We sell ready-to-run models through hobby shops and need a 1/10 scale four-wheel-drive electric radio-controlled rock racer truck.
Drivers aged 14 and up will run it fast over sand, gravel and rock; the transmitter is bought separately.

1. Volume: 5,000 a year. Factory cost aim: 200 US dollars complete, without the transmitter.
2. Ready to run, no more than 720 mm long, 380 mm wide and 240 mm high, spare wheel included, and no more than 5.2 kg.
3. Top speed on level ground at least 55 km/h.
4. At least 40 mm of clearance under the chassis at rest, and at least 35 mm of travel at every wheel.
5. No damage from a flat landing from 0.5 m.
6. It turns within a 2.5 m circle, measured over its outermost point, on tarmac too, without dragging its tyres.
7. A blow on a front wheel must not strip the steering servo.
8. It takes our stocked electrics:
   - motor 36 x 68 mm, 5 mm shaft, two M3 holes 25 mm apart, 1,900 rpm per volt, 290 g
   - controller 57.5 x 46 x 38 mm, 130 A, 154 g
   - servo 40 x 20 x 38 mm, 1.5 N m
   - receiver 36 x 26 x 15 mm
   - hard-case battery 139 x 47 x 48 mm, 14.8 V, 5 Ah, 530 g with its plug
9. Wheels fit the usual 12 mm hex with an M4 nut. A full-size spare rides on the truck.
10. The battery is changed without tools, within a minute.
11. It runs in sand, mud and puddles.
12. It looks like a desert racer: visible roll cage, two crew, working lamps.
13. Our factory makes models, with its own moulding and small-metal shops. It has no welding or brazing, and assembly is by hand with ordinary keys and spanners.

The designer's answer:

## What the motor and a landing ask for

Two loads size most of the truck. The first is the motor. At 1,900 rpm per volt it gives 60 / (2π × 1,900) = 0.0050 N m per ampere, so the controller's 130 A means 0.65 N m.

The second is the landing from 0.5 m. I allow 4.6 kg and about 30 mm of bump travel. The mean force is 4.6 × 9.81 × 0.53 / 0.03 = 800 N, or 200 N a wheel and about 18 g.

## Gearing for 55 km/h

The battery turns the motor at 14.8 × 1,900 = 28,000 rpm. On 148 mm tyres, 55 km/h allows at most 14:1. Two steps of 40:12 give 11.1:1, which is 42 mm of road per motor turn and 70 km/h without load. The difference is left for drag and voltage drop.

At full current the tyres push with 0.65 × 11.1 / 0.074 = 98 N against a weight of 45 N, so they normally slip first. Split evenly, each wheel shaft carries 0.65 × 11.1 / 4 = 1.8 N m.

## Three differentials, because it also turns on tarmac

In a 2.5 m circle the outer rear wheel runs a third faster than the inner one, and the front axle travels about 7% further than the rear. A solid centre drive would save one differential but scrub that 7% off the tyres. So there are three. All use the same glass-filled nylon case, filled with thick silicone oil that limits slip. Only the gear that closes the case differs: a spur in the centre, a bevel ring at the axles.

## Motor lengthwise, battery beside the shafts

The motor lies parallel to the centre shafts, 26 mm to one side, and drives the spur directly. A motor across the truck would need a third bevel pair. Its mount is slotted, so the motor slides to set the mesh.

The battery stands on the other side in a 140 x 49 mm tray. On the centre line it would have to sit above the top deck and reach 153 mm, through the cockpit floor at 131 mm. The price is balance: the electrics put the centre of mass about 5 mm toward the driver's side.

## A plate and a deck, 48 mm apart

The ring gear is 41 mm across, so its gearbox needs 24 mm from axle to chassis. With a 3 mm plate and a 74 mm tyre radius, 47 mm of clearance remains.

The chassis is 5052 aluminium, blanked and countersunk from below. Battery, motor and controller weigh 1 kg and press on it with 170 N at 18 g. Alone, a plate 125 mm wide would sag 170 × 370³ / (48 × 70,000 × 281) = 9 mm, most of what is left under it at full bump. A plate of the same thickness in glass-filled nylon would sag over ten times as much. A ribbed nylon deck therefore ties both gearboxes, the steering posts and the motor mount together above.

## Independent wheels

A live axle is simple, but 35 mm of bump at one wheel tilts both by 7 degrees across the 285 mm track, and gearbox and differential ride up and down with it. I choose a lower arm and an upper link at each wheel. The arm's outer pin moves 30 mm up and 12 mm down.

The arms are glass-filled nylon on 3 mm steel pins. Oil-filled aluminium shocks hang from 4 mm aluminium towers. Sway bars of 2 mm spring wire join left and right.

The wheel shafts are 3.6 mm hardened alloy steel: 16 × 1.8 / (π × 0.0036³) = 196 MPa in the shank. Their inner pins slide in slotted cups as the arms swing.

## Steering that gives way

The tyre's middle lies 26.5 mm outside the kingpin, so a 200 N blow turns the wheel with 5.3 N m. The servo has 1.5. One bellcrank is therefore split by a sprung vee that slips at an estimated 0.85 N m, still to be tested. At 25 degrees of servo travel, where the transmitter's end points are set, the inner wheel turns 28 degrees and the outer 21. A lug on the carrier stops the spindle at 31.

## A cage without welding

Each cage side has 27 bars. Bent wire would need brazing at every joint, which the factory can't do. Moulded in tough nylon, a side is one piece with its screw lugs, and its mould parts along the middle of the bars.

The cage hinges at the rear tower and is held by two clips in front. The rear sway bar rides in it, with its levers ending 15 mm from the hinge, so the cage swings up with the links still attached.

## Processes at 5,000 a year

- **Moulding** pays for most pieces. It asks for draft, even walls and few side cores. To save moulds, the gearbox serves both ends, and arms and front spindles serve either side when turned over.
- **Hood, roof and cockpit** are vacuum formed in polycarbonate, with sloping walls. Side panels are die-cut flat and bent.
- **Bevel gears** are metal injection moulded, so their teeth must draw along the axis. The spur is hobbed.
- **Cups and axles** are turned; wheel shafts are forged, then drilled and hardened.
- **Plates** keep one thickness and rounded corners.

Besides the stocked electrics we buy sealed bearings in four sizes, ball links, turnbuckles, dowel pins, O-rings, clips and screws, mostly M3.

## Order of assembly

1. Build the differentials and close the gearboxes round them.
2. Add towers, arms, hubs, shafts and shocks to each axle.
3. Set front axle, centre drive and rear axle on the chassis, trapping the two centre shafts.
4. Fit guards, steering, tray, controller, receiver and bumper; screw from below, then add the deck.
5. Strap in the battery.
6. Build the cage round cockpit, light bar and sway bar, clad it, hinge it and join the sway links.
7. Fit the wheels and the spare.

## Check against the brief

- **Cost:** not costed; parts, moulds and hours must be priced against the 200 dollars. Shared moulds, one differential case and moulded cage sides serve it.
- **Size and mass:** met, at 640 x 343 x 212 mm and 4.6 kg, within 720 x 380 x 240 and 5.2.
- **Speed:** 70 km/h unloaded; under load, to be tested.
- **Clearance and travel:** met, at 47 mm and at least 42 mm, for 40 and 35.
- **Landing from 0.5 m:** not shown. The 200 N a wheel is a mean; an undamped spring peaks at twice that. From about 1 m, with twice the mean, I expect the nylon arms to come near breaking. So the damped peak must be worked out, and the arms thickened at the shock's eye if it nears 400 N, then tested.
- **Turning circle:** 2.2 m by geometry; grip to be tested.
- **Servo protection:** to be tested.
- **Electrics, hex and spare:** met: drawn at the stocked sizes, with 12 mm hexes, M4 nuts and a fifth whole wheel.
- **Battery change:** two clips, three straps and a plug, no tools; the minute is to be tested.
- **Sand and water:** bearings are sealed and gears enclosed, but the drive cups are open and will wear in grit, and the lamp boards have no covers. The boards need lenses or a sealing coat, and the cups rubber boots if they wear fast. To be tested.
- **Looks:** met for the cage and two figures. A light bar and two lamp pods are wired, but their LEDs and resistors aren't in the model yet and must be added.
- **Factory limits:** nothing is welded or brazed, and ordinary keys and spanners fit the screws and nuts. Whether the factory can sinter the gears and forge the shafts must be asked.

Two more points need care. The holes for the shafts' pressed pins are reamed before hardening, so the first hardened lot must be gauged. The battery has no fuse of its own: the controller guards it, and it is charged outside the truck.

design.py (build123d, millimetres) builds the pieces and their assembly, and ends with product, the parts list, where each made piece names the folder of its shop programs. Part 1 of 4:

FILE: design.py
"""1/10 scale four-wheel-drive electric rock racer. x runs from the front axle to the rear, -y is the driver's side."""
from collections import defaultdict
from functools import cache
from math import acos, atan2, cos, degrees, hypot, pi, radians, sin, sqrt, tan

from build123d import *


# ---- Layout
WHEELBASE, WHEEL_Y, TYRE_R, TYRE_W = 370, 142.5, 74, 58
AXLE_Z = TYRE_R
BOX_R = 24  # from the axles down to the chassis and up to the top deck
CHASSIS_T, CHASSIS_Z, DECK_Z, DECK_T = 3, AXLE_Z - BOX_R, AXLE_Z + BOX_R, 3
DRAFT, CLEAR, PILOT = 1, 3.2, 2.4  # holes that M3 screws pass, and that they form their thread in
PRESS, RUN = 0.02, 0.2  # a reamed hole is so much under its pin or bearing, a moulded one so much over what turns in it

# ---- Drive, measured from the middle of a differential; module 1
PINION_TEETH, SPUR_TEETH, BEVEL_TEETH, RING_TEETH, SIDE_TEETH, PLANET_TEETH = 12, 40, 12, 40, 16, 10  # 11.1 to 1: 42 mm of road a motor turn
SHIFT, BACKLASH = 0.3, 0.1
CENTRE_X, MOTOR_Y, MOTOR_BOLT = WHEELBASE / 2, (PINION_TEETH + SPUR_TEETH) / 2, 12.5
DIFF_BEARING, PINION_BEARING, HUB_BEARING, AXLE_BEARING = (12, 18, 4), (5, 11, 4), (10, 15, 4), (6, 12, 4)
DIFF_R, DIFF_IN, DIFF_OUT, DIFF_SEAT, DIFF_END, DIFF_BOLT_R, DIFF_PIN, GASKET_GAP = 14, 7.2, 10, 10.5, 14.5, 11.7, 6.2, 0.5
SHANK_D, CUP_D, CUP_BORE, CUP_SLOT, CUP_BALL, CENTRE_BALL = 5, 10, 6.2, 2.6, 23.5, 22.5
PINION_SEATS, SNOUT, COUPLER_PIN, COUPLER_BALL = (21.5, 29.5), 33.5, 38, 48.5
MOUNT_FACE, MOUNT_T = 10.7, 6
MOUNT_FEET, MOUNT_TOPS, HOUSING_EARS = (-10, 38), (-6, 6), [(-19.5, 19.5), (-19.5, -19.5), (48, 0)]

# ---- Axles: x toward the middle of the truck, y outward, z from the axle; the front axle has no kick-up
BOX_END, BOX_FOOT, BOX_EAR, BOX_BOSS, TOWER_BOLT, TOWER_BOSS = 24.5, (15.5, -19.5), (16.5, 16), (18.5, 6), (10, 30), 9
TOWER_T, MOUNT_PLATE_T, PIN_COVER_T = 4, 2, 3
ARM_Y, ARM_Z, ARM_L, ARM_T, ARM_FORK = 26, -13, 84, 8, (12.2, 19)
KINGPIN_Y, KINGPIN_Z, FORK_T, STEER_STOP = 116, 17, 4, 31
HUB_SEATS, HEX_Y, HEX_T, HEX_AF, RIM_WEB, DRIVE_PIN_Y = (6, 14), 18, 6, 12, 4, 19.5  # from the kingpin; 12 mm wheel hex with an M4 nut
BALL_D, BALL_W, EYE_D, EYE_T, ROD_END_L, TURNBUCKLE_L, BUSH_D, BUSH_L, SPACER_L = 6, 8, 9.5, 4, 17, 60, 4.5, 4.3, 7
CAMBER_IN, CAMBER_OUT, UPRIGHT_W = (26, 18), (106, 24), 12
TOWER_X = {"front": TOWER_BOSS, "rear": -18}
SHOCK_TOP = {"front": (27, 53), "rear": (44, 72)}
SHOCK_EYE = {"front": (-16, 42), "rear": (-29, 67)}  # x, and how far along the arm
SHOCK_BODY = {"front": 38, "rear": 48}
SHOCK_WIRE = {"front": 1.5, "rear": 1.4}
SHOCK_SAG = {"front": 5, "rear": 8}  # how far the truck's weight has closed a shock
SHOCK_D, SHOCK_BORE, SHOCK_EYE_L, SHOCK_CAP, SHOCK_FLOOR, PISTON_T, CLIP_T = 16, 12, 14, 9.6, 9, 2.5, 0.6
NOSE_D, NOSE_END, NOSE_THREAD, GUIDE_T, SEAL_D, SEAL_TOP, SEAL_CAP_D = 10, 1.2, (2.7, 6.2), 2.9, 5.5, 6, 14  # the shaft's seal
SPRING_D, SPRING_FOOT, SEAT_TOP, COLLAR_DROP = 21, 15.5, 17.5, 26
FRONT_SWAY, REAR_SWAY = (16, 24), (11, 50)  # where the links stand on the arms
BODY_POST, RACK_BOLT = (28, 13.5, 45), (10, 58)

# ---- Steering
POST_X, POST_Y, POST_FOOT, CRANK_ARM, DRAG_ARM, SERVO_ARM = 52, 26, 52, 22, 11, 15
TIE_OUT, TIE_Z, DRAG_Z, LINK_Z, CAM_Z, SAVER_TOP, SAVER_NUT_Z, CRANK_Z = (24, -8), 81, 89, 95, 84, 92, POST_FOOT + 0.5, 72
TIE_RISE = 4  # a tie rod climbs so far to its spindle, so that a bump doesn't steer the wheel
SERVO_X, SERVO_SIZE, SERVO_EAR_Z = 88, (40, 20, 38), 78  # standard servo, holes 48 x 10
SERVO_HOLES = [(SERVO_X + 10 + a, POST_Y + b) for a in (-24, 24) for b in (-5, 5)]

# ---- On the chassis
BATTERY, TRAY_X, TRAY_Y, TRAY_Z, TRAY_WALL, STRAPS = (139, 47, 48), 208, -51, 70, 2, (-45, 0, 45)  # hard-case 4S pack
TRAY_LEGS = [(a, b) for a in (-62, 62) for b in (6, 18)]
PLUG, PLUG_AT = (20, 10, 24), (-BATTERY[0] / 2 + 10, -4, 38)  # keyed plug with two 5 mm contacts; it goes 10 into the pack
ESC, ESC_AT, ESC_EAR = (57.5, 46, 38), (105, -26.5), 32.5
RECEIVER, RECEIVER_AT = (36, 26, 15), (149, 38)
GUARD_FOOT = [(55, 42), (92, 62), (128, 62), (283, 62), (332, 40)]
GUARD_TOP, GUARD_Z = [(55.5, 45), (92, 66), (123, 83), (286, 83), (331.5, 58)], 72
GUARD_BOLTS = [(64, 39), (125, 56.5), (201, 56.5), (277, 56.5), (321, 38.5)]

# ---- Body; places are (x, z) unless they have three numbers
SKIN, PANEL_Y, PANEL_FOLDS, FOLDS = 1, 85, (124, 288), (28, 21)
TUBE_D, CAGE_Y, CAGE_FOLDS, CAGE_LEAN, BELT_Z, JOINT_FACE = 5.4, 81, (125, 287.3), 0.31, 136, 2.9
CAGE_JOINTS = [(138, BELT_Z), (190, 196), (290, 196)]
PANEL_SCREWS = [(130, 82), (134, 121), (274, 82), (282, 119)]
HOOD_SCREWS = [(-29, 0, 142), (19, 0, 146), (135, -50, 144), (135, 50, 144)]
ROOF_SCREWS = [(x, s * y, z) for x, y, z in ((199, 48, 208.5), (297, 42, 201.5)) for s in (-1, 1)]
COCKPIT_SCREWS, COCKPIT_Z = [(162, 71), (276, 71)], 139.7  # x and y
HINGE, HINGE_Y, CLIP_Z = (374, 166), 45.8, 138.3
BAR_AT, BAR_HALF, MIRROR_AT, MIRROR_Y, POD_AT, POD_Y = (174, 203), 59, (189, 187), 70, (145, 144.5), 83.5
SWAY_PIVOT, HUB_Y, LEVER_Y, LEVER_T, LEVER_L, LEVER_RISE = (320, 152), (63, 73), 81, 6, 65, 3
SPARE_AT, SPARE_TILT, BUMPER_LEAN, BUMPER_H = (488.5, 0, 125), 12, 24, 42

X, Y, Z = Vector(1, 0, 0), Vector(0, 1, 0), Vector(0, 0, 1)
SIDES, CUT, KEEP = (-1, 1), Mode.SUBTRACT, Mode.INTERSECT


# ================================================================ Features
def at(origin=(0, 0, 0), z=Z, x=None):
    return Location(Plane(origin, x_dir=x, z_dir=z))


def polar(r, angle):
    return r * cos(radians(angle)), r * sin(radians(angle))


def both_sides(half):
    """A whole outline from its half, mirrored in the first coordinate."""
    return half + [(-p[0], *p[1:]) for p in reversed(half) if p[0]]


def outline(corners, r=0):
    """A face through corners, rounded by r or by a corner's own third number."""
    turning = sum(a[0] * b[1] - a[1] * b[0] for a, b in zip(corners, corners[1:] + corners[:1]))
    face = Face(Wire.make_polygon([p[:2] for p in corners][::1 if turning > 0 else -1]))
    for p in corners:
        if radius := p[2] if len(p) > 2 else r:
            face = face.fillet_2d(radius, [face.vertices().sort_by_distance(p[:2])[0]])
    return face


def oblong(x0, y0, x1, y1, r=0):
    return outline([(x0, y0), (x1, y0), (x1, y1), (x0, y1)], r)


def slot(a, b, d):
    with BuildSketch() as sketch:
        SlotCenterPoint((Vector(a) + Vector(b)) / 2, b, d)
    return sketch.face()


def hexagon(flats, turn=0):
    return outline([polar(flats / sqrt(3), turn + 60 * k) for k in range(6)])


def pad(face, plane, height, taper=DRAFT, both=False, mode=Mode.ADD):
    """Extrudes a face from a plane, with draft."""
    halves = []
    for way in (plane.z_dir * height, plane.z_dir * -height)[:1 + both]:
        prism = Solid.extrude(plane * face, way)
        walls = [f for f in prism.faces() if abs(f.normal_at().dot(plane.z_dir)) < 0.5]
        halves.append(prism.draft(walls, Plane(plane.origin, z_dir=way), taper) if taper else prism)
    add(halves[0].fuse(halves[1]) if both else halves[0], mode=mode)


def level(z):
    return Plane.XY.offset(z)


def rod(a, b, d, end_d=None, mode=Mode.ADD):
    way = Vector(b) - Vector(a)
    plane = Plane(a, z_dir=way)
    add(Solid.make_cone(d / 2, end_d / 2, way.length, plane) if end_d else Solid.make_cylinder(d / 2, way.length, plane), mode=mode)


def hole(a, b, d):
    rod(a, b, d, mode=CUT)


def pilot(a, b, d=PILOT):
    """A cored hole that narrows from its mouth at a."""
    rod(a, b, d, d - 0.02 * (Vector(b) - Vector(a)).length, CUT)


def boss(a, b, d):
    """A round boss that narrows by the draft."""
    rod(a, b, d, d - 2 * tan(radians(DRAFT)) * (Vector(b) - Vector(a)).length)


def turned(profile, place=Location(), r=0, mode=Mode.ADD):
    """Revolves a profile of (radius, height)."""
    add(place * Solid.revolve(Plane.XZ * outline(profile, r), 360, Axis.Z), mode=mode)


def block(x0, y0, z0, x1, y1, z1, mode=Mode.ADD):
    add(Solid.make_box(abs(x1 - x0), abs(y1 - y0), abs(z1 - z0), Plane((min(x0, x1), min(y0, y1), min(z0, z1)))), mode=mode)


def countersink(point, way, d=3):
    """Seat and clearance hole of an ISO 10642 head."""
    turned([(0, -1), (1.12 * d, -1), (1.12 * d, 0), (d / 2 + 0.1, 0.62 * d - 0.1), (d / 2 + 0.1, 4), (0, 4)], at(point, way), mode=CUT)


def tooth_gap(r, angle, low, high, play):
    """The gap between two involute teeth on a pitch radius r, lying along x."""
    involute = lambda a: tan(a) - a
    base = r * cos(radians(angle))
    half = lambda q: (pi / 2 + play) / (2 * r) + involute(acos(min(1, base / q))) - involute(radians(angle)) - 0.03 * max(0, base - q)
    left, right = ([(q * cos(half(q)), s * q * sin(half(q))) for q in (r - low, r + (high - low) / 2, r + high)] for s in SIDES)
    return Wire([Edge.make_three_point_arc(*left), Edge.make_three_point_arc(left[2], (r + high, 0), right[2]), Edge.make_three_point_arc(*right[::-1]),
                 Edge.make_line(right[0], left[0])])


def spur_teeth(teeth, shift, z0, z1):
    gap = Face(tooth_gap(teeth / 2, 20, 1.25 - shift, 1.2 + shift, BACKLASH - 2 * shift * tan(radians(20))))
    with PolarLocations(0, teeth):
        add(Solid.extrude(level(z0) * gap, Z * (z1 - z0)), mode=CUT)


def bevel_teeth(teeth, mate, phase=0):
    """Straight stub teeth whose cone has its apex at the origin."""
    cone = atan2(teeth, mate)
    r, along, up = teeth / 2 / cos(cone), Vector(sin(cone), 0, cos(cone)), Vector(cos(cone), 0, -sin(cone))
    heel = Plane(along * hypot(teeth, mate) / 2 - up * r, x_dir=up, z_dir=along) * tooth_gap(r, 25, 1, 1, BACKLASH)
    with PolarLocations(0, teeth, phase):
        add(Solid.make_loft([heel.transform_geometry(Matrix([[k, 0, 0, 0], [0, k, 0, 0], [0, 0, k, 0]])) for k in (0.55, 1.35)], ruled=True), mode=CUT)


def tip_cone(teeth, mate, toe):
    """Toe and heel of a bevel blank's tip cone."""
    cone = atan2(teeth, mate)
    heel = (teeth / 2 + 0.8 * cos(cone), mate / 2 - 0.8 * sin(cone))
    return [(heel[0] * toe, heel[1] * toe), heel]


# ================================================================ Drive
DIFF_BOLTS = [polar(DIFF_BOLT_R, 45 + 90 * k) for k in range(4)]
GASKET_R, GASKET_T, DIFF_SCREW, DIFF_PIN_HOLE, SIDE_BACK, PLANET_BACK, HEX_BORE = 9.2, 0.6, 2, 1.6, DIFF_IN - 0.2, 9.3, 6.2
DIFF_SHIM = (5.1, 10, 0.1)  # DIN 988: it covers the O-ring's pocket, and the outdrive's pin bears on it
DIFF_HUB = [(6.75, DIFF_OUT), (6.75, DIFF_SEAT), (6, DIFF_SEAT), (6, DIFF_END - 0.3), (5.7, DIFF_END), (2.6, DIFF_END),
            (2.6, DIFF_IN + 1.7), (3.75, DIFF_IN + 1.7), (3.75, DIFF_IN)]  # bearing seat, outdrive bore and O-ring pocket


def make_diff_case():  # filled with thick silicone oil, which limits the slip; one nylon case serves all three differentials
    rim = DIFF_IN - GASKET_GAP
    with BuildPart() as part:
        turned([(DIFF_R, rim), (DIFF_R - 0.3, -DIFF_OUT), *[(r, -z) for r, z in DIFF_HUB], (3.75, rim)])
        room = [(a * x, b * y) for a, b, way in ((1, 1, 1), (-1, 1, -1), (-1, -1, 1), (1, -1, -1)) for x, y in [(9.6, 6.2), (7, 6.2), (6.2, 7), (6.2, 9.6)][::way]]
        pad(outline(room), level(rim), -rim - DIFF_IN, 0.6, mode=CUT)
        for turn in (0, 90):  # slots for the spider
            pad(oblong(-12, -1.62, 12, 1.62).rotate(Axis.Z, turn), level(rim), -rim - DIFF_IN, 0.6, mode=CUT)
        for x, y in DIFF_BOLTS:
            pilot((x, y, rim), (x, y, -2), 0.8 * DIFF_SCREW)
    return part.part


def make_gasket():
    with BuildPart() as part:
        with BuildSketch():
            Circle(DIFF_R)
            Circle(GASKET_R, mode=CUT)
            with Locations(DIFF_BOLTS):
                Circle(DIFF_SCREW / 2 + 0.1, mode=CUT)
        extrude(amount=GASKET_T)
    return part.part


def make_ring_gear():
    """It is also the lid of its differential."""
    with BuildPart() as part:
        turned([(14.8, DIFF_IN), *tip_cone(RING_TEETH, BEVEL_TEETH, 0.76), (20.4, DIFF_OUT), *DIFF_HUB])
        bevel_teeth(RING_TEETH, BEVEL_TEETH)
        for x, y in DIFF_BOLTS:
            countersink((x, y, DIFF_OUT), -Z, DIFF_SCREW)
    return part.part


SPUR_FACE, SPUR_R, PINION_R = 4, SPUR_TEETH / 2 + 1 - SHIFT, PINION_TEETH / 2 + 1 + SHIFT
SPUR = [(14.6, DIFF_IN), (14.6, SPUR_FACE), (SPUR_R, SPUR_FACE), (SPUR_R, DIFF_OUT), *DIFF_HUB]


def make_spur_gear():
    with BuildPart() as part:
        turned(SPUR)
        spur_teeth(SPUR_TEETH, -SHIFT, SPUR_FACE, DIFF_OUT)
        for x, y in DIFF_BOLTS:
            countersink((x, y, DIFF_OUT), -Z, DIFF_SCREW)
    return part.part


PINION_W, PINION_L, PINION_SCREW = 7, 13, 10
MOTOR_PINION = [(2.51, 0), (PINION_R, 0), (PINION_R, PINION_W), (4.9, PINION_W), (4.9, PINION_L), (2.51, PINION_L)]


def make_motor_pinion():
    with BuildPart() as part:
        turned(MOTOR_PINION)
        spur_teeth(PINION_TEETH, SHIFT, 0, PINION_W)
        hole((0, 0, PINION_SCREW), (6, 0, PINION_SCREW), 3)
    return part.part


def make_side_gear():
    with BuildPart() as part:
        turned([(2.55, 3.9), (4.9, 3.9), *tip_cone(SIDE_TEETH, PLANET_TEETH, 0.66), (8.5, SIDE_BACK), (2.55, SIDE_BACK)])
        bevel_teeth(SIDE_TEETH, PLANET_TEETH)
        block(-4.2, -0.8, DIFF_PIN - 0.8, 4.2, 0.8, SIDE_BACK, CUT)  # takes the outdrive's pin
    return part.part


def make_planet():
    toe, heel = tip_cone(PLANET_TEETH, SIDE_TEETH, 0.66)
    with BuildPart() as part:
        turned([(1.6, toe[1]), toe, heel, (5.72, PLANET_BACK), (1.6, PLANET_BACK)])
        bevel_teeth(PLANET_TEETH, SIDE_TEETH)
    return part.part


def make_spider():  # both cross shafts and their blocks in one piece
    with BuildPart() as part:
        pad(oblong(-4.8, -4.8, 4.8, 4.8, 2), Plane.XY, 1.8, both=True)
        for way in (X, Y):
            rod(way * -11.7, way * 11.7, 3)
    return part.part


def cup(centre, lip, room):
    """The inside of a drive cup, from its mouth down; the ball lies lip deep, and can plunge by room."""
    r, mouth, floor = CUP_BORE / 2, centre + lip, centre - 3 - room
    return [(r + 0.8, mouth), (r, mouth - 0.8), (r, floor)]


def cup_slot(profile):
    mouth, floor = profile[0][1], profile[2][1]
    block(-6, -CUP_SLOT / 2, floor, 6, CUP_SLOT / 2, mouth, CUT)


OUTDRIVE_CUP = cup(CUP_BALL, 2.5, 2.5)
OUTDRIVE = [(0, 3.9), (2.2, 3.9), (SHANK_D / 2, 4.2), (SHANK_D / 2, DIFF_END + 0.2), (CUP_D / 2, DIFF_END + 0.2), (CUP_D / 2, OUTDRIVE_CUP[0][1]),
            *OUTDRIVE_CUP, (0, OUTDRIVE_CUP[2][1])]


def make_outdrive():
    with BuildPart() as part:
        turned(OUTDRIVE)
        cup_slot(OUTDRIVE_CUP)
        hole((-3, 0, DIFF_PIN), (3, 0, DIFF_PIN), DIFF_PIN_HOLE)
    return part.part


SCREW_PIN = (2, 7, 4)  # its pin's diameter and length, and the length of its M3 head
BEVEL_END, COUPLER_HOLE, COUPLER_FACE = COUPLER_PIN + 3.5, SCREW_PIN[0] + 0.1, SNOUT + 0.2  # the coupler leaves the pinion end play


def make_bevel_pinion():
    toe, heel = tip_cone(BEVEL_TEETH, RING_TEETH, 0.77)
    seat, r = PINION_SEATS[0], SHANK_D / 2
    with BuildPart() as part:
        turned([(0, 18), (1.5, 18), (2, toe[1]), toe, heel, (6.8, seat - 0.5), (3.2, seat - 0.5), (3.2, seat), (r, seat),
                (r, BEVEL_END - 0.3), (r - 0.3, BEVEL_END), (0, BEVEL_END)])
        bevel_teeth(BEVEL_TEETH, RING_TEETH, 180 / BEVEL_TEETH)
        hole((-3, 0, COUPLER_PIN), (3, 0, COUPLER_PIN), COUPLER_HOLE)
    return part.part


COUPLER_CUP = cup(COUPLER_BALL, 3.5, 0.5)
COUPLER = [(2.51, COUPLER_FACE), (3.3, COUPLER_FACE), (CUP_D / 2, COUPLER_FACE + 1), (CUP_D / 2, COUPLER_CUP[0][1]), *COUPLER_CUP, (2.51, COUPLER_CUP[2][1])]


def make_coupler():
    with BuildPart() as part:
        turned(COUPLER)
        cup_slot(COUPLER_CUP)
        for x, d in ((6, 3), (-6, COUPLER_HOLE)):
            hole((0, 0, COUPLER_PIN), (x, 0, COUPLER_PIN), d)
    return part.part


BONE_D, BONE_BALL, BONE_PIN, JOINT_BALL, BARREL, JOINT_PIN, JOINT_SLOT = 3.6, 6, (2.5, 10), 8, (4, 7), (2, 12), (2.2, 2.3)
NECK_R, JOINT_SWING = 1.5, 36
JOINT_RELIEFS = [Vector(s * cos(radians(JOINT_SWING)), 0, -sin(radians(JOINT_SWING))) for s in SIDES]
WHEEL_SHAFT, DOGBONE = KINGPIN_Y - CUP_BALL, CENTRE_X - CENTRE_BALL - COUPLER_BALL
BONE_HOLE = BONE_PIN[0] - PRESS


def ball_ended(length, ball):
    """A shaft with a pinned ball at z = 0, and another ball at its far end."""
    rod((0, 0, 0), Z * length, BONE_D)
    for z, d in ((0, BONE_BALL), (length, ball)):
        with Locations(Z * z):
            Sphere(d / 2, rotation=(0, 0, 45))
    hole(X * -4, X * 4, BONE_HOLE)


def make_dogbone():
    with BuildPart() as part:
        ball_ended(DOGBONE, BONE_BALL)
        hole((-4, 0, DOGBONE), (4, 0, DOGBONE), BONE_HOLE)
    return part.part


def make_wheel_shaft():
    """Its outer ball swings on the barrel, and the barrel on the stub axle's pin."""
    width, depth = JOINT_SLOT
    with BuildPart() as part:
        ball_ended(WHEEL_SHAFT, JOINT_BALL)
        fillet([edge for edge in part.edges().filter_by(GeomType.CIRCLE) if abs(edge.radius - BONE_D / 2) < 0.01], NECK_R)
        for way in JOINT_RELIEFS:  # the pin swings on into these, so that the slot stays shallow and its cheeks keep a thick root
            hole(Z * WHEEL_SHAFT, Z * WHEEL_SHAFT + way * 5, width)
        hole((0, -5, WHEEL_SHAFT), (0, 5, WHEEL_SHAFT), BARREL[0] + 0.1)
        block(-5, -width / 2, WHEEL_SHAFT - depth, 5, width / 2, WHEEL_SHAFT + 5, CUT)
    return part.part


def make_barrel():
    with BuildPart() as part:
        rod(Z * -BARREL[1] / 2, Z * BARREL[1] / 2, BARREL[0])
        hole(X * -3, X * 3, JOINT_PIN[0] + 0.1)
    return part.part


BELL_R, BELL_MOUTH, BELL_FLOOR, AXLE_STEP, AXLE_END = 6, -3.2, 4.2, HEX_Y + HEX_T - 0.5, HEX_Y + HEX_T + RIM_WEB + 6
STUB_AXLE = [(0, BELL_FLOOR), (4.1, BELL_FLOOR), (4.1, BELL_MOUTH + 0.5), (4.6, BELL_MOUTH), (BELL_R, BELL_MOUTH), (BELL_R, HUB_SEATS[0]), (5, HUB_SEATS[0]),
             (5, HUB_SEATS[0] + 4), (3, HUB_SEATS[0] + 4), (3, AXLE_STEP), (2, AXLE_STEP), (2, AXLE_END - 0.5), (1.5, AXLE_END), (0, AXLE_END)]
STUB_HOLES = [(0, JOINT_PIN[0] - PRESS), (DRIVE_PIN_Y, 2)]


def make_stub_axle():
    with BuildPart() as part:
        turned(STUB_AXLE)
        for z, d in STUB_HOLES:
            hole((-7, 0, z), (7, 0, z), d)
    return part.part


def make_hex():
    with BuildPart() as part:
        pad(hexagon(HEX_AF), level((HEX_T + 0.5) / 2), (HEX_T - 0.5) / 2, 0.6, both=True)
        rod((0, 0, 0.5), (0, 0, 0), 8, 7.6)
        hole((0, 0, 0), (0, 0, HEX_T), HEX_BORE)
        block(-5.2, -1.05, 0, 5.2, 1.05, DRIVE_PIN_Y - HEX_Y + 1, CUT)
    return part.part

@cache
def gearbox_half():
    """Drum, bearing seats and feet; the parting face is x = 0."""
    with BuildPart() as part:
        rod(Y * -14, Y * 14, 2 * BOX_R - 0.4)
        pad(oblong(-13.2, -30, 13.2, 30), Plane.YZ, 30, mode=KEEP)
        with BuildPart():
            rod(Y * -17, Y * 17, 23)
            pad(oblong(-16.7, -30, 16.7, 30), Plane.YZ, 30, mode=KEEP)
        for s in SIDES:
            pad(oblong(s * (BOX_FOOT[0] - 3.8), -30, s * (BOX_FOOT[0] + 3.8), BOX_FOOT[1] + 3.8, 2.5), Plane.YZ, BOX_END, 0.6)
            pad(oblong(s * (BOX_BOSS[1] - 3), -30, s * (BOX_BOSS[1] + 3), -11), Plane.YZ, BOX_BOSS[0] + 3.3, 0.6)
        block(-1, -30, -40, 40, 30, -BOX_R, CUT)
    return part.part


def gearbox_room():
    with BuildPart() as room:
        rod(Y * -12, Y * 12, 43)
        pad(oblong(-10.7, -30, 10.7, 30), Plane.YZ, 30, mode=KEEP)
    add(room.part, mode=CUT)
    hole(Y * -(DIFF_END + 0.1), Y * (DIFF_END + 0.1), DIFF_BEARING[1])
    hole(Y * -17, Y * 17, 16)
    for s in SIDES:
        hole((BOX_BOSS[0], s * BOX_BOSS[1], -BOX_R), (BOX_BOSS[0], s * BOX_BOSS[1], -BOX_R + 8), PILOT)


def make_gearbox_case():
    with BuildPart() as part:
        add(gearbox_half())
        boss(X * 18, X * SNOUT, 16.5)
        for s in SIDES:
            boss((0, s * BOX_EAR[0], BOX_EAR[1]), (TOWER_BOSS, s * BOX_EAR[0], BOX_EAR[1]), 7.5)
            boss((0, s * TOWER_BOLT[0], TOWER_BOLT[1]), (TOWER_BOSS, s * TOWER_BOLT[0], TOWER_BOLT[1]), 7.5)
            pad(oblong(s * (TOWER_BOLT[0] - 2), 20, s * (TOWER_BOLT[0] + 2), TOWER_BOLT[1]), Plane.YZ, TOWER_BOSS)
            with BuildPart():  # carries the top deck
                pad(oblong(s * (BOX_BOSS[1] - 3), 11, s * (BOX_BOSS[1] + 3), 30), Plane.YZ, BOX_BOSS[0] + 3.3, 0.6)
                block(-1, -30, BOX_R, 40, 30, 40, CUT)
        gearbox_room()
        rod(X * 15, X * (PINION_SEATS[0] - 0.1), 14.6, 14.4, CUT)
        hole(X * 15, X * SNOUT, 9.4)
        for x in PINION_SEATS:
            hole(X * x - X * (x < 25), X * (x + PINION_BEARING[2]), PINION_BEARING[1])
        for s in SIDES:
            for x in (0, BOX_END):
                pilot((x, s * BOX_FOOT[0], BOX_FOOT[1]), (BOX_END / 2, s * BOX_FOOT[0], BOX_FOOT[1]))
            for y, z in (BOX_EAR, TOWER_BOLT):
                pilot((TOWER_BOSS, s * y, z), (0, s * y, z))
            hole((BOX_BOSS[0], s * BOX_BOSS[1], BOX_R), (BOX_BOSS[0], s * BOX_BOSS[1], BOX_R - 8), PILOT)
    return part.part


SWAY_BAR_D, SWAY_BAR_AT, SWAY_CLAMP_Y = 2, (BOX_END - 1.1, 12), 8.5


def make_gearbox_cover():
    z = SWAY_BAR_AT[1]
    with BuildPart() as part:
        add(gearbox_half())
        for s in SIDES:
            boss((0, s * BOX_EAR[0], BOX_EAR[1]), (4, s * BOX_EAR[0], BOX_EAR[1]), 7.5)
            pad(slot((s * SWAY_CLAMP_Y, z), (s * SWAY_CLAMP_Y, z + 5), 6), Plane.YZ.offset(8), BOX_END - 8)
        gearbox_room()
        block(SWAY_BAR_AT[0] - 1.1, -14, z - 1.1, 30, 14, z + 1.1, CUT)  # groove for the sway bar
        for s in SIDES:
            for y, height in (BOX_FOOT, BOX_EAR):
                rod((0, s * y, height), (BOX_END, s * y, height), CLEAR, CLEAR + 0.5, CUT)
            pilot((BOX_END, s * SWAY_CLAMP_Y, z + 5), (BOX_END - 8.5, s * SWAY_CLAMP_Y, z + 5))
    return part.part


def gear_cover(inset=0):
    """The outline round the spur and the motor's pinion."""
    with BuildSketch() as sketch:
        with BuildLine():
            r, small = BOX_R - 0.2 - inset, 18.3 - inset
            angle = degrees(acos((r - small) / MOTOR_Y))
            a, b = Vector(polar(r, angle)), Vector(polar(small, angle)) + X * MOTOR_Y
            ThreePointArc(a, (-r, 0), (a.X, -a.Y))
            ThreePointArc(b, (MOTOR_Y + small, 0), (b.X, -b.Y))
            Line(a, b)
            Line((a.X, -a.Y), (b.X, -b.Y))
        make_face()
    return sketch.face()


def make_centre_housing():
    """z runs to the rear, x toward the motor, y up."""
    with BuildPart() as part:
        pad(gear_cover(), level(MOUNT_FACE), -MOUNT_FACE - 12.7)
        boss(Z * -12, Z * -16.7, 23)
        for x, y in HOUSING_EARS:
            pad(slot((x * 0.85, y * 0.85), (x, y), 7), level(MOUNT_FACE), -3)
        pad(gear_cover(2), level(MOUNT_FACE), -2 * MOUNT_FACE, mode=CUT)
        hole((0, 0, 0), Z * -(DIFF_END + 0.1), DIFF_BEARING[1])
        hole((0, 0, 0), Z * -17, 16)
        for x, y in HOUSING_EARS:
            hole((x, y, 0), (x, y, MOUNT_FACE), CLEAR)
    return part.part


def make_motor_mount():
    middle, back = MOUNT_FACE + MOUNT_T / 2, MOUNT_FACE + MOUNT_T
    with BuildPart() as part:
        pad(outline([(-24, -26), (43, -26), (53, -4), (53, 4), (40, 19), (14, 26), (-24, 26)], 1.5), level(middle), MOUNT_T / 2, 2, both=True)
        block(-30, -BOX_R, 0, 60, BOX_R, 20, KEEP)
        hole((0, 0, 0), Z * (DIFF_END + 0.1), DIFF_BEARING[1])
        rod(Z * DIFF_END, Z * back, 16, 16.3, CUT)
        pad(slot((MOTOR_Y - 0.5, 0), (MOTOR_Y + 1, 0), 16), level(MOUNT_FACE), MOUNT_T, 3, mode=CUT)
        for s in SIDES:  # the motor slides in these to set the mesh
            pad(slot((MOTOR_Y - 0.5, s * MOTOR_BOLT), (MOTOR_Y + 1, s * MOTOR_BOLT), 3.8), level(MOUNT_FACE), MOUNT_T, 3, mode=CUT)
        for x, y in HOUSING_EARS:
            hole((x, y, 0), (x, y, back), 3)
        for s, places in zip(SIDES, (MOUNT_FEET, MOUNT_TOPS)):
            for x in places:
                hole((x, s * BOX_R, middle), (x, s * (BOX_R - 8), middle), 3)
                hole((x, s * BOX_R, middle), (x, s * (BOX_R - 10), middle), 2.5)
    return part.part


# ================================================================ Suspension
def plate(corners, holes, thickness):
    with BuildPart() as part:
        pad(outline(corners), Plane.XY, thickness, 0)
        for x, y, d in holes:
            hole((x, y, 0), (x, y, thickness), d)
    return part.part


TOWER_ARCH = {"front": [(14, BOX_R + 0.3, 2), (14, 12, 2)], "rear": [(17, BOX_R + 0.3, 2), (20.5, 12, 5)]}  # the front legs bear on the gearbox's ears
TOWER_LEG = [(32, 12, 5), (32, 24, 5)]
TOWER = {"front": both_sides(TOWER_ARCH["front"] + TOWER_LEG + [(23, 36, 6), (33, 49, 5), (33, 59, 5.5), (21, 59, 5), (15, 52, 4)]),
         "rear": both_sides(TOWER_ARCH["rear"] + TOWER_LEG + [(27, 42, 8), (50, 67, 5), (50, 78, 5.5), (38, 78, 5), (20, 65, 6)])}
TOWER_HOLES = {end: [(s * y, z, CLEAR) for s in SIDES for y, z in (TOWER_BOLT, CAMBER_IN, SHOCK_TOP[end], extra)]
               for end, extra in (("front", BODY_POST[1:]), ("rear", RACK_BOLT))}
PIN_MOUNT = both_sides([(20, -BOX_R, 3), (31, -17, 4), (31, -8, 4.5), (21, -8, 4), (14, -14.5, 5)])
PIN_MOUNT_HOLES = [(s * y, z, d) for s in SIDES for y, z, d in ((ARM_Y, ARM_Z, 3.1), (*BOX_FOOT, CLEAR))]


def make_tower(end):
    return plate(TOWER[end], TOWER_HOLES[end], TOWER_T)


def make_pin_mount():
    return plate(PIN_MOUNT, PIN_MOUNT_HOLES, MOUNT_PLATE_T)


def make_pin_cover():
    with BuildPart() as part:
        pad(outline(PIN_MOUNT), Plane.XY, PIN_COVER_T)
        pad(slot((-9, -19), (9, -19), 4), level(PIN_COVER_T), -1, mode=CUT)
        for s in SIDES:
            turned([(0, 2), (3.8, 2), (3.6, 4.5, 1), (0, 4.5)], Pos(s * ARM_Y, ARM_Z))
            hole((s * ARM_Y, ARM_Z, 0), (s * ARM_Y, ARM_Z, 1.2), CLEAR)
            hole((s * BOX_FOOT[0], BOX_FOOT[1], 0), (s * BOX_FOOT[0], BOX_FOOT[1], PIN_COVER_T), CLEAR)
    return part.part


ARM_W, ARM_BACK = BOX_END - 0.2, 20
ARM_EDGES = {"front": ([(-ARM_W, 60), (-ARM_FORK[1], 72)], [(ARM_FORK[1], 60), (ARM_BACK, 35), (ARM_BACK, 16), (ARM_W, 8)]),
             "rear": ([(-ARM_W, 8), (-38, 52), (-38, 77), (-ARM_FORK[1], 78)], [(ARM_FORK[1], 78), (ARM_BACK, 74), (ARM_BACK, 16), (ARM_W, 8)])}
ARM_WINDOWS = {"front": [[(-20, 10), (-4, 10), (-20, 27)], [(-1, 12), (5, 27), (-16, 27)], [(2, 10), (19, 10), (16, 16.5), (6, 19)], [(-8, 30), (11, 30), (-8, 40)],
                         [(16, 33), (16, 51), (-4, 42)], [(-8, 44), (14, 54), (-8, 54)],
                         [(-21, 52), (-12, 52), (3, 74), (-15, 74), (-21, 60)], [(-5, 57), (16, 57), (16, 74), (7, 74)]],
               "rear": [[(-21, 10), (-3, 10), (-27, 31)], [(1, 11), (16, 28), (-19, 28)], [(5, 10), (19, 10), (16, 23)], [(-28, 34), (-8, 31), (-34, 52)],
                        [(-2, 31), (16, 31), (16, 38.5), (3.5, 38.5), (-2, 46), (-19, 44)], [(-19, 47.5), (2, 51), (-19, 63)],
                        [(-19, 68), (-5, 61.5), (16, 61.5), (16, 74), (-19, 74)]]}
ARM_GROOVES = {"front": (-ARM_W, [(6, 35)]), "rear": (ARM_BACK, [(19, 44), (56, 72)])}  # along the leading edge


def make_arm(end):
    """y runs outward from the inner pin. Turned over, it serves the other side."""
    (inner, outer), (x, y), half = ARM_FORK, SHOCK_EYE[end], BALL_W / 2 + 0.1
    near, far = ARM_EDGES[end]
    with BuildPart() as part:
        pad(outline([(-ARM_W, 0), *near, (-outer, ARM_L), (-inner, ARM_L), (-inner, 77), (inner, 77), (inner, ARM_L), (outer, ARM_L), *far,
                     (ARM_W, 0), (15, 0), (15, 7), (-15, 7), (-15, 0)]), Plane.XY, ARM_T / 2 - 1, both=True)
        for s in SIDES:
            rod((s * 14.9, 0, 0), (s * (ARM_W + 0.05), 0, 0), ARM_T)
            rod((s * (inner - 0.05), ARM_L, 0), (s * (outer + 0.05), ARM_L, 0), ARM_T)
        pockets = [oblong(x - half, y - 12, x + half, y + 7, 1)] + [outline(window, 1) for window in ARM_WINDOWS[end]]
        if end == "rear":
            pockets.append(oblong(REAR_SWAY[0] - half, REAR_SWAY[1] - 8, REAR_SWAY[0] + half, REAR_SWAY[1] + 8, 1))
        else:
            pockets.append(oblong(FRONT_SWAY[0] - 1.6, FRONT_SWAY[1] - 4.8, FRONT_SWAY[0] + 1.6, FRONT_SWAY[1] + 6))
        for pocket in pockets:
            pad(pocket, Plane.XY, ARM_T / 2, -DRAFT, both=True, mode=CUT)
        edge, grooves = ARM_GROOVES[end]
        for a, b in grooves:
            pad(slot((a + 2, 0), (b - 2, 0), 3.6), Plane.YZ.offset(edge), 1.2, 0, both=True, mode=CUT)
        for along in (0, ARM_L):
            hole((-30, along, 0), (30, along, 0), 3 + RUN)
        hole((-40, y, 0), (x, y, 0), CLEAR)
        hole((x, y, 0), (x + 12, y, 0), PILOT)
        x, y = REAR_SWAY if end == "rear" else FRONT_SWAY
        hole((30, y, 0), (x, y, 0), CLEAR)
        hole((x, y, 0), (x - 12, y, 0), PILOT)
    return part.part


OUTER_PIN, UPRIGHT = (ARM_Y + ARM_L - KINGPIN_Y, ARM_Z), (CAMBER_OUT[0] - KINGPIN_Y, CAMBER_OUT[1])
CARRIER_FACE, ACROSS = OUTER_PIN[0], Plane((0, 0, 0), x_dir=X, z_dir=-Y)


def upright():
    """The lugs for the arm's pin and the camber link; the origin is the middle of the outer drive joint."""
    for (y, z), half in ((OUTER_PIN, ARM_FORK[0] - 0.2), (UPRIGHT, UPRIGHT_W / 2)):
        rod((-half, y, z), (half, y, z), 7.6)
    y, z = UPRIGHT
    pad(outline([(y - 2, z), (y + 2, z + 1), (CARRIER_FACE + 2, 10), (CARRIER_FACE - 2, 10)]), Plane.YZ, UPRIGHT_W / 2 - 0.5, 0, both=True)


def upright_holes():
    for y, z in (OUTER_PIN, UPRIGHT):
        hole((-15, y, z), (15, y, z), 3 + RUN)


def make_carrier():
    with BuildPart() as part:
        pad(oblong(-11.8, -14, 11.8, 14, 7), ACROSS.offset(-CARRIER_FACE), 3.5, both=True)
        upright()
        for s in SIDES:
            pad(outline([(-3.5, 3.5, 3.3), (3.5, 3.5, 3.3), (3.8, CARRIER_FACE, 0), (-3.8, CARRIER_FACE, 0)]), level(s * KINGPIN_Z), -s * 7.5, 0)
        for s in SIDES:  # the spindle's face meets these lugs before the drive joint can jam
            facing = Vector(polar(1, 90 - s * STEER_STOP))
            with BuildPart():
                pad(oblong(s * 8, -6, s * 11.8, 6), ACROSS.offset(-CARRIER_FACE), -7.2)
                split(bisect_by=Plane(facing * HUB_SEATS[0], z_dir=-facing))
        pad(oblong(-8.6, -9, 8.6, 9, 6), ACROSS.offset(-CARRIER_FACE), 10, -DRAFT, both=True, mode=CUT)
        pad(oblong(-2.5, 10.8, 2.5, 15, 1), ACROSS.offset(4.5), 8, -DRAFT, mode=CUT)
        upright_holes()
        hole(Z * -20, Z * 20, PILOT)
    return part.part


def bearing_barrel(start):
    rod(Y * start, Y * HEX_Y, 20, 18)


def bearing_seats(start):
    hole(Y * (start - 1), Y * (HUB_SEATS[0] + HUB_BEARING[2]), HUB_BEARING[1])
    hole(Y * start, Y * HEX_Y, 10.6)
    hole(Y * HUB_SEATS[0], Y * (HUB_SEATS[0] + HUB_BEARING[2] + 0.6), 13.4)
    hole(Y * (HUB_SEATS[1] - 0.15), Y * HEX_Y, AXLE_BEARING[1])  # deeper than its bearing, for end play


def make_spindle():
    """Turned over, it serves the other side."""
    (x, y), start, top, seat = TIE_OUT, HUB_SEATS[0], KINGPIN_Z + 0.15, TIE_Z + TIE_RISE - BALL_W / 2 - AXLE_Z
    with BuildPart() as part:
        bearing_barrel(start)
        pad(oblong(-4.5, start, 4.5, start + 4.5), Plane.XY, top + 2, 0.6, both=True)
        for s in SIDES:
            pad(outline([(-4.2, -4.2, 4), (4.2, -4.2, 4), (4.2, start + 4.3, 0), (-4.2, start + 4.3, 0)]), level(s * top), s * FORK_T)
            boss((x, y, 0), (x, y, s * seat), 7)
        pad(outline([(7, start), (17, start), (x - 2.5, y), (x + 2.5, y), (22, start + 6), (7, start + 6)]), Plane.XY, 2.7, 0, both=True)
        bearing_seats(start)
        hole(Z * -30, Z * 30, BUSH_D + RUN)
        hole((x, y, -seat), (x, y, seat), PILOT)
    return part.part


def make_rear_hub():
    with BuildPart() as part:
        bearing_barrel(CARRIER_FACE)
        pad(oblong(-10.5, -14, 10.5, 12, 5), ACROSS.offset(-CARRIER_FACE), 2.5, both=True)
        upright()
        rod(Y * (CARRIER_FACE - 4), Y * HUB_SEATS[0], 15.8, 15.2, CUT)
        bearing_seats(HUB_SEATS[0])
        upright_holes()
    return part.part


def tube(bore, d, length):
    return [(bore / 2, 0), (d / 2, 0), (d / 2, length), (bore / 2, length)]


def make_round(profile):
    with BuildPart() as part:
        turned(profile)
    return part.part


BUSH, SPACER = tube(3.1, BUSH_D, BUSH_L), tube(3.1, 6.5, SPACER_L)


def shock_ends(end):
    """Eye and top of a shock."""
    (x, along), (y, z) = SHOCK_EYE[end], SHOCK_TOP[end]
    return Vector(x, ARM_Y + along, ARM_Z), Vector(TOWER_X[end] - SPACER_L - BALL_W / 2, y, z)


SHOCK_L = {end: (shock_ends(end)[1] - shock_ends(end)[0]).length for end in SHOCK_BODY}
SHOCK_BOTTOM = {end: SHOCK_L[end] - SHOCK_CAP - SHOCK_BODY[end] for end in SHOCK_BODY}
SHAFT_FOOT, SHAFT_THREAD = SHOCK_EYE_L - 6, 7
SPRING_L = {end: SHOCK_L[end] - COLLAR_DROP - SPRING_FOOT for end in SHOCK_BODY}


def shock_body(end):
    """Threaded M16 x 1 for cap and collar, and M10 x 1 for the seal cap, which shuts the guide and the shaft's O-ring in."""
    top, r, nose = SHOCK_BODY[end], SHOCK_D / 2, NOSE_D / 2
    return [(SEAL_D / 2, NOSE_END), (nose - 0.7, NOSE_END), (nose - 0.7, NOSE_THREAD[0]), (nose, NOSE_THREAD[0] + 0.7), (nose, 7.8), (7.2, 7.8), (7.2, 11), (r, 11.8),
            (r, top - 0.6), (r - 0.6, top), (SHOCK_BORE / 2, top), (SHOCK_BORE / 2, SHOCK_FLOOR), (1.6, SHOCK_FLOOR), (1.6, SEAL_TOP), (SEAL_D / 2, SEAL_TOP)]


SEAL_CAP = [(1.75, 0), (SEAL_CAP_D / 2, 0), (SEAL_CAP_D / 2, NOSE_THREAD[1]), (NOSE_D / 2, NOSE_THREAD[1]), (NOSE_D / 2, NOSE_THREAD[0]),
            (NOSE_D / 2 - 0.5, NOSE_THREAD[0]), (NOSE_D / 2 - 0.5, NOSE_END), (1.75, NOSE_END)]
GUIDE_FLAT = 2.3


def make_shock_guide():
    with BuildPart() as part:
        turned(tube(3 + RUN, SEAL_D - 0.1, GUIDE_T))
        block(GUIDE_FLAT, -2, 0, 3, 2, GUIDE_T, CUT)  # this flat keeps the gate's stub clear of the bore
    return part.part


def shaft_grooves(end):
    low = SHOCK_BOTTOM[end] + SHOCK_FLOOR + SHOCK_SAG[end] - SHAFT_FOOT
    return low, low + CLIP_T + PISTON_T


def shock_shaft(end):
    low, high = shaft_grooves(end)
    grooves = [p for z in (low - 0.05, high) for p in ((1.5, z), (1.15, z), (1.15, z + 0.65), (1.5, z + 0.65))]
    return [(0, 0), (1.1, 0), (1.5, 0.4), *grooves, (1.5, high + 1.8), (0, high + 1.8)]


EYE_SEAT, CAP_EYE, CAP_FLOOR, CAP_END = 8, 5.5, 1.6 - SHOCK_CAP, -15.5
SHOCK_CAP_BODY = [(0, -6), (8.5, -6), (9.5, -7), (9.5, CAP_END), (0, CAP_END)]


def make_shock_cap():
    """The origin is the middle of its eye."""
    with BuildPart() as part:
        turned(SHOCK_CAP_BODY)
        rod(Z * -6, (0, 0, 0), 2 * CAP_EYE)
        Sphere(CAP_EYE)
        for s in SIDES:
            block(s * EYE_T / 2, -7, -6, s * 7, 7, 7, CUT)
        hole(X * -3, X * 3, EYE_SEAT - PRESS)
        hole(Z * CAP_END, Z * CAP_FLOOR, SHOCK_D - 1)
        hole(Z * CAP_END, Z * -SHOCK_CAP, SHOCK_D)
    return part.part


COLLAR_T = 5


def make_shock_collar():
    with BuildPart() as part:
        turned([(8, 0), (10.9, 0), (10.8, COLLAR_T), (8, COLLAR_T)])
        with PolarLocations(11.1, 20):
            add(Solid.make_cone(0.8, 0.9, COLLAR_T), mode=CUT)
    return part.part


def make_spring_seat():
    with BuildPart() as part:
        turned([(1.65, SHOCK_EYE_L), (3.3, SHOCK_EYE_L), (3.4, 11), (4.8, 11), (6, 13), (10.8, SHOCK_EYE_L), (10.8, SPRING_FOOT), (8.9, SPRING_FOOT), (8.6, SEAT_TOP),
                (1.65, SEAT_TOP)])
    return part.part


def make_piston():  # two holes for the silicone oil that fills the shock
    with BuildPart() as part:
        turned(tube(3.05, SHOCK_BORE - 0.2, PISTON_T))
        with PolarLocations(4.2, 2):
            Hole(0.65)
    return part.part


def make_spring(d, wire, length):
    return make_round(tube(d - 2 * wire, d, length))


# ================================================================ Steering
STEERING_POST = [(1.5, CHASSIS_Z), (4, CHASSIS_Z), (4, POST_FOOT), (2.5, POST_FOOT), (2.5, DECK_Z), (1.5, DECK_Z), (1.5, DECK_Z - 8), (1.25, DECK_Z - 8),
                 (1.25, DECK_Z - 10), (0, DECK_Z - 10), (0, CHASSIS_Z + 10), (1.25, CHASSIS_Z + 10), (1.25, CHASSIS_Z + 8), (1.5, CHASSIS_Z + 8)]
SAVER_TUBE = [(2.55, POST_FOOT + 0.1), (3.5, POST_FOOT + 0.1), (4, POST_FOOT + 0.6), (4, SAVER_TOP), (5.5, SAVER_TOP), (5.5, DECK_Z - 0.2), (2.55, DECK_Z - 0.2)]
SAVER_SPRING, SAVER_THREAD_END, CRANK_PARTING = (14, 1.8, CRANK_Z - SAVER_NUT_Z - 4), 64, TIE_Z - BALL_W / 2 - 4


def saver_cam(mode):
    """The vee between the two halves of the servo saver, and all above it. Under the spring's 88 N it holds 0.85 N m."""
    pad(outline([(-8, CAM_Z + 6), (0, CAM_Z - 2.5), (8, CAM_Z + 6), (8, 110), (-8, 110)]), Plane.YZ, 6.6, 0, both=True, mode=mode)

def make_bellcrank(saver):
    arm_top, bore = TIE_Z - BALL_W / 2, RUN + (8 if saver else 5)
    with BuildPart() as part:
        if saver:
            boss(Z * (arm_top - 4), Z * SAVER_TOP, 12.5)
            boss(Z * (arm_top - 4), Z * CRANK_Z, SAVER_SPRING[0])
            saver_cam(CUT)
        else:
            boss(Z * (arm_top - 4), Z * (DECK_Z - 0.2), 10)
            boss(Z * (arm_top - 4), Z * (POST_FOOT + 0.1), 10)
        pad(slot((0, 0), (-CRANK_ARM, 0), 7), level(arm_top - 4), 4)
        boss((-CRANK_ARM, 0, arm_top - 4), (-CRANK_ARM, 0, arm_top - 7), 6.6)
        boss((-DRAG_ARM, 0, arm_top - 1), (-DRAG_ARM, 0, DRAG_Z), 6.6)
        pad(oblong(-DRAG_ARM, -1.2, 0, 1.2), level(arm_top - 1), 5)
        for z in (POST_FOOT, DECK_Z):
            rod(Z * (arm_top - 4), Z * z, bore, bore + 0.5, CUT)
        pilot((-CRANK_ARM, 0, arm_top), (-CRANK_ARM, 0, arm_top - 7))
        pilot((-DRAG_ARM, 0, DRAG_Z), (-DRAG_ARM, 0, CRANK_PARTING))
    return part.part


def make_saver_arm():
    with BuildPart() as part:
        boss(Z * (SAVER_TOP - 3), Z * (CAM_Z - 3), 12.5)
        saver_cam(KEEP)
        boss(Z * (SAVER_TOP - 3), Z * SAVER_TOP, 12.5)
        pad(slot((0, 0), (0, SERVO_ARM), 9), level(SAVER_TOP - 3), 2.9)
        boss((0, SERVO_ARM, SAVER_TOP - 1), (0, SERVO_ARM, LINK_Z), 6.6)
        rod(Z * SAVER_TOP, Z * (CAM_Z - 3), 8 + RUN, 8.45, CUT)
        pilot((0, SERVO_ARM, LINK_Z), (0, SERVO_ARM, SAVER_TOP - 3))
    return part.part


def make_link(length):  # the drag link and the servo link; the latter turns on bushes too
    with BuildPart() as part:
        pad(slot((0, 0), (length, 0), 5), Plane.XY, 1.5, both=True)
        for x in (0, length):
            rod((x, 0, -2), (x, 0, 2), 8)
            hole((x, 0, -2), (x, 0, 2), BUSH_D + RUN)
    return part.part


HORN_Z, SPLINE_TOP = CHASSIS_Z + SERVO_SIZE[2] + 1, CHASSIS_Z + SERVO_SIZE[2] + 4.5


def spline(grow=0):
    """The servo's 23-tooth spline."""
    return outline([polar((3 if k % 2 else 2.7) + grow, k * 180 / 23) for k in range(46)])


def make_servo_horn():
    with BuildPart() as part:
        boss(Z * HORN_Z, Z * LINK_Z, 10)
        pad(slot((0, 0), (0, SERVO_ARM), 8), level(HORN_Z), 4.5)
        boss((0, SERVO_ARM, HORN_Z), (0, SERVO_ARM, LINK_Z), 7)
        pad(spline(0.02), level(HORN_Z), SPLINE_TOP - HORN_Z, 0, mode=CUT)
        hole(Z * HORN_Z, Z * LINK_Z, CLEAR)
        pilot((0, SERVO_ARM, LINK_Z), (0, SERVO_ARM, HORN_Z))
    return part.part


def make_servo_post():
    middle = (CHASSIS_Z + SERVO_EAR_Z) / 2
    with BuildPart() as part:
        pad(oblong(-1.5, -5, 1.5, 5), level(middle), middle - CHASSIS_Z, both=True)
        for s in SIDES:
            for z in (CHASSIS_Z, SERVO_EAR_Z):
                boss((0, 5 * s, middle), (0, 5 * s, z), 7.4)
                pilot((0, 5 * s, z), (0, 5 * s, middle))
    return part.part


# ================================================================ Chassis
BUMPER_BOLT = (-34.5, 6)
BOX_BOLTS = [(x + a * BOX_BOSS[0], b * BOX_BOSS[1]) for x in (0, WHEELBASE) for a in SIDES for b in SIDES]
MOUNT_X = CENTRE_X + MOUNT_FACE + MOUNT_T / 2
CHASSIS_SCREWS = [*BOX_BOLTS, *SERVO_HOLES, *[(TRAY_X + a, TRAY_Y + b) for a, b in TRAY_LEGS], *[(x, s * y) for x, y in GUARD_BOLTS for s in SIDES],
                  *[(BUMPER_BOLT[0], s * BUMPER_BOLT[1]) for s in SIDES]]
CHASSIS_BOLTS = [*[(POST_X, s * POST_Y) for s in SIDES], *[(MOUNT_X, y) for y in MOUNT_FEET]]
ESC_BOLTS = [(ESC_AT[0] + s * ESC_EAR, ESC_AT[1] + 10) for s in SIDES]  # locked by their nuts alone: thread lock would crack the controller's case
CHASSIS_HOLES = CHASSIS_SCREWS + CHASSIS_BOLTS + ESC_BOLTS
CHASSIS_HALF = [(-40, 10, 5), (-25, 20, 4), (32, 20, 6), (46, 38, 4), (92, 62.5, 8), (283, 62.5, 8), (334, 39.5, 4), (342, 20, 4), (WHEELBASE + 30, 20, 6)]
CHASSIS = CHASSIS_HALF + [(x, -y, r) for x, y, r in reversed(CHASSIS_HALF)]


def make_chassis():
    with BuildPart() as part:
        pad(outline(CHASSIS), Plane.XY, CHASSIS_T, 0)
        for x, y in CHASSIS_HOLES:
            countersink((x, y, 0), Z)
    return part.part


def guard_room(side, inset):
    ring = lambda edge, z: Wire.make_polygon([(x, side * y, z) for x, y in [(edge[0][0], 5), *[(x, y - inset) for x, y in edge], (edge[-1][0], 5)]])
    return Solid.make_loft([ring(GUARD_FOOT, CHASSIS_Z), ring(GUARD_TOP, GUARD_Z)], ruled=True)


def make_guard(side):
    with BuildPart() as part:
        add(guard_room(side, 0))
        add(guard_room(side, 3), mode=CUT)
        for x, y in GUARD_BOLTS:
            with BuildPart():
                boss((x, side * y, CHASSIS_Z), (x, side * y, CHASSIS_Z + 7.5), 6.4)
                pad(oblong(x - 1, side * y, x + 1, side * (y + 13)), level(CHASSIS_Z), 7)
                add(guard_room(side, 0.5), mode=KEEP)
            pilot((x, side * y, CHASSIS_Z + 7.5), (x, side * y, CHASSIS_Z))
    return part.part


DECK_SCREWS = [(x, s * BOX_BOSS[1]) for x in (BOX_BOSS[0], WHEELBASE - BOX_BOSS[0]) for s in SIDES]
DECK_BOLTS = [(POST_X, s * POST_Y) for s in SIDES] + [(MOUNT_X, y) for y in MOUNT_TOPS]


def make_top_deck():
    half = [(15, 11), (28, 11), (46, 31), (58, 31), (72, 11), (WHEELBASE - 15, 11)]
    with BuildPart() as part:
        pad(outline(half + [(x, -y) for x, y in reversed(half)], 3), Plane.XY, DECK_T)
        for s in SIDES:
            pad(slot((28, s * 9.7), (WHEELBASE - 28, s * 9.7), 2), level(1), DECK_T + 3)
        for x in (95, 135, 170, 230, 270, 310):
            pad(slot((x - 8, 0), (x + 8, 0), 10), Plane.XY, DECK_T, -DRAFT, mode=CUT)
        for x, y in DECK_SCREWS + DECK_BOLTS:
            hole((x, y, 0), (x, y, DECK_T), CLEAR)
            hole((x, y, DECK_T), (x, y, 10), 6.2)
    return part.part


TRAY_H, STRAP_W = 20, 20


def make_battery_tray():
    a, b = BATTERY[0] / 2 + 0.5, BATTERY[1] / 2 + 1.1
    with BuildPart() as part:
        pad(oblong(-a - 2.2, -b - 2.2, a + 2.2, b + 2.2, 2.5), level(TRAY_H), -TRAY_H, 0.6)
        for x, y in TRAY_LEGS:
            boss((x, y, 0), (x, y, CHASSIS_Z - TRAY_Z), 8)
            rod((x, y, TRAY_WALL), (x, y, CHASSIS_Z - TRAY_Z + 9), 4.2, 3.8, CUT)
            pilot((x, y, CHASSIS_Z - TRAY_Z), (x, y, CHASSIS_Z - TRAY_Z + 9))
        pad(oblong(-a - 0.2, -b - 0.2, a + 0.2, b + 0.2, 0.5), level(TRAY_H), TRAY_WALL - TRAY_H, 0.6, mode=CUT)
        for x in STRAPS:
            for s in SIDES:
                block(x - STRAP_W / 2 - 0.5, s * (b - 2.5), 0, x + STRAP_W / 2 + 0.5, s * (b - 0.1), TRAY_WALL, CUT)
    return part.part


# ================================================================ Wheels; z points outward from the middle of the tyre
RIM_FACE, HEX_FLOOR, SPOKES, RIM_BOLTS, TREAD_PITCHES = 27.5, KINGPIN_Y + HEX_Y + HEX_T - WHEEL_Y, 12, 24, 15
CARCASS = [(30.05, 27, 0), (50, 28.2, 30), (65, 27.6, 0), (70.5, 24, 0), (70.5, -24, 0), (65, -27.6, 0), (50, -28.2, 20), (41.3, -27, 0)]
CARCASS_INSIDE = [(41.3, -25.5, 0), (38.05, -25.5, 0), (38.05, -23, 0), (42, -23.5, 0), (43, -25, 0), (50, -26, 18), (64.3, -25.4, 6), (68.3, -22.7, 3), (68.3, 22.7, 3),
                  (64.3, 25.4, 6), (50, 26, 28), (34, 25, 0), (33, 22, 0), (30.05, 22, 0)]
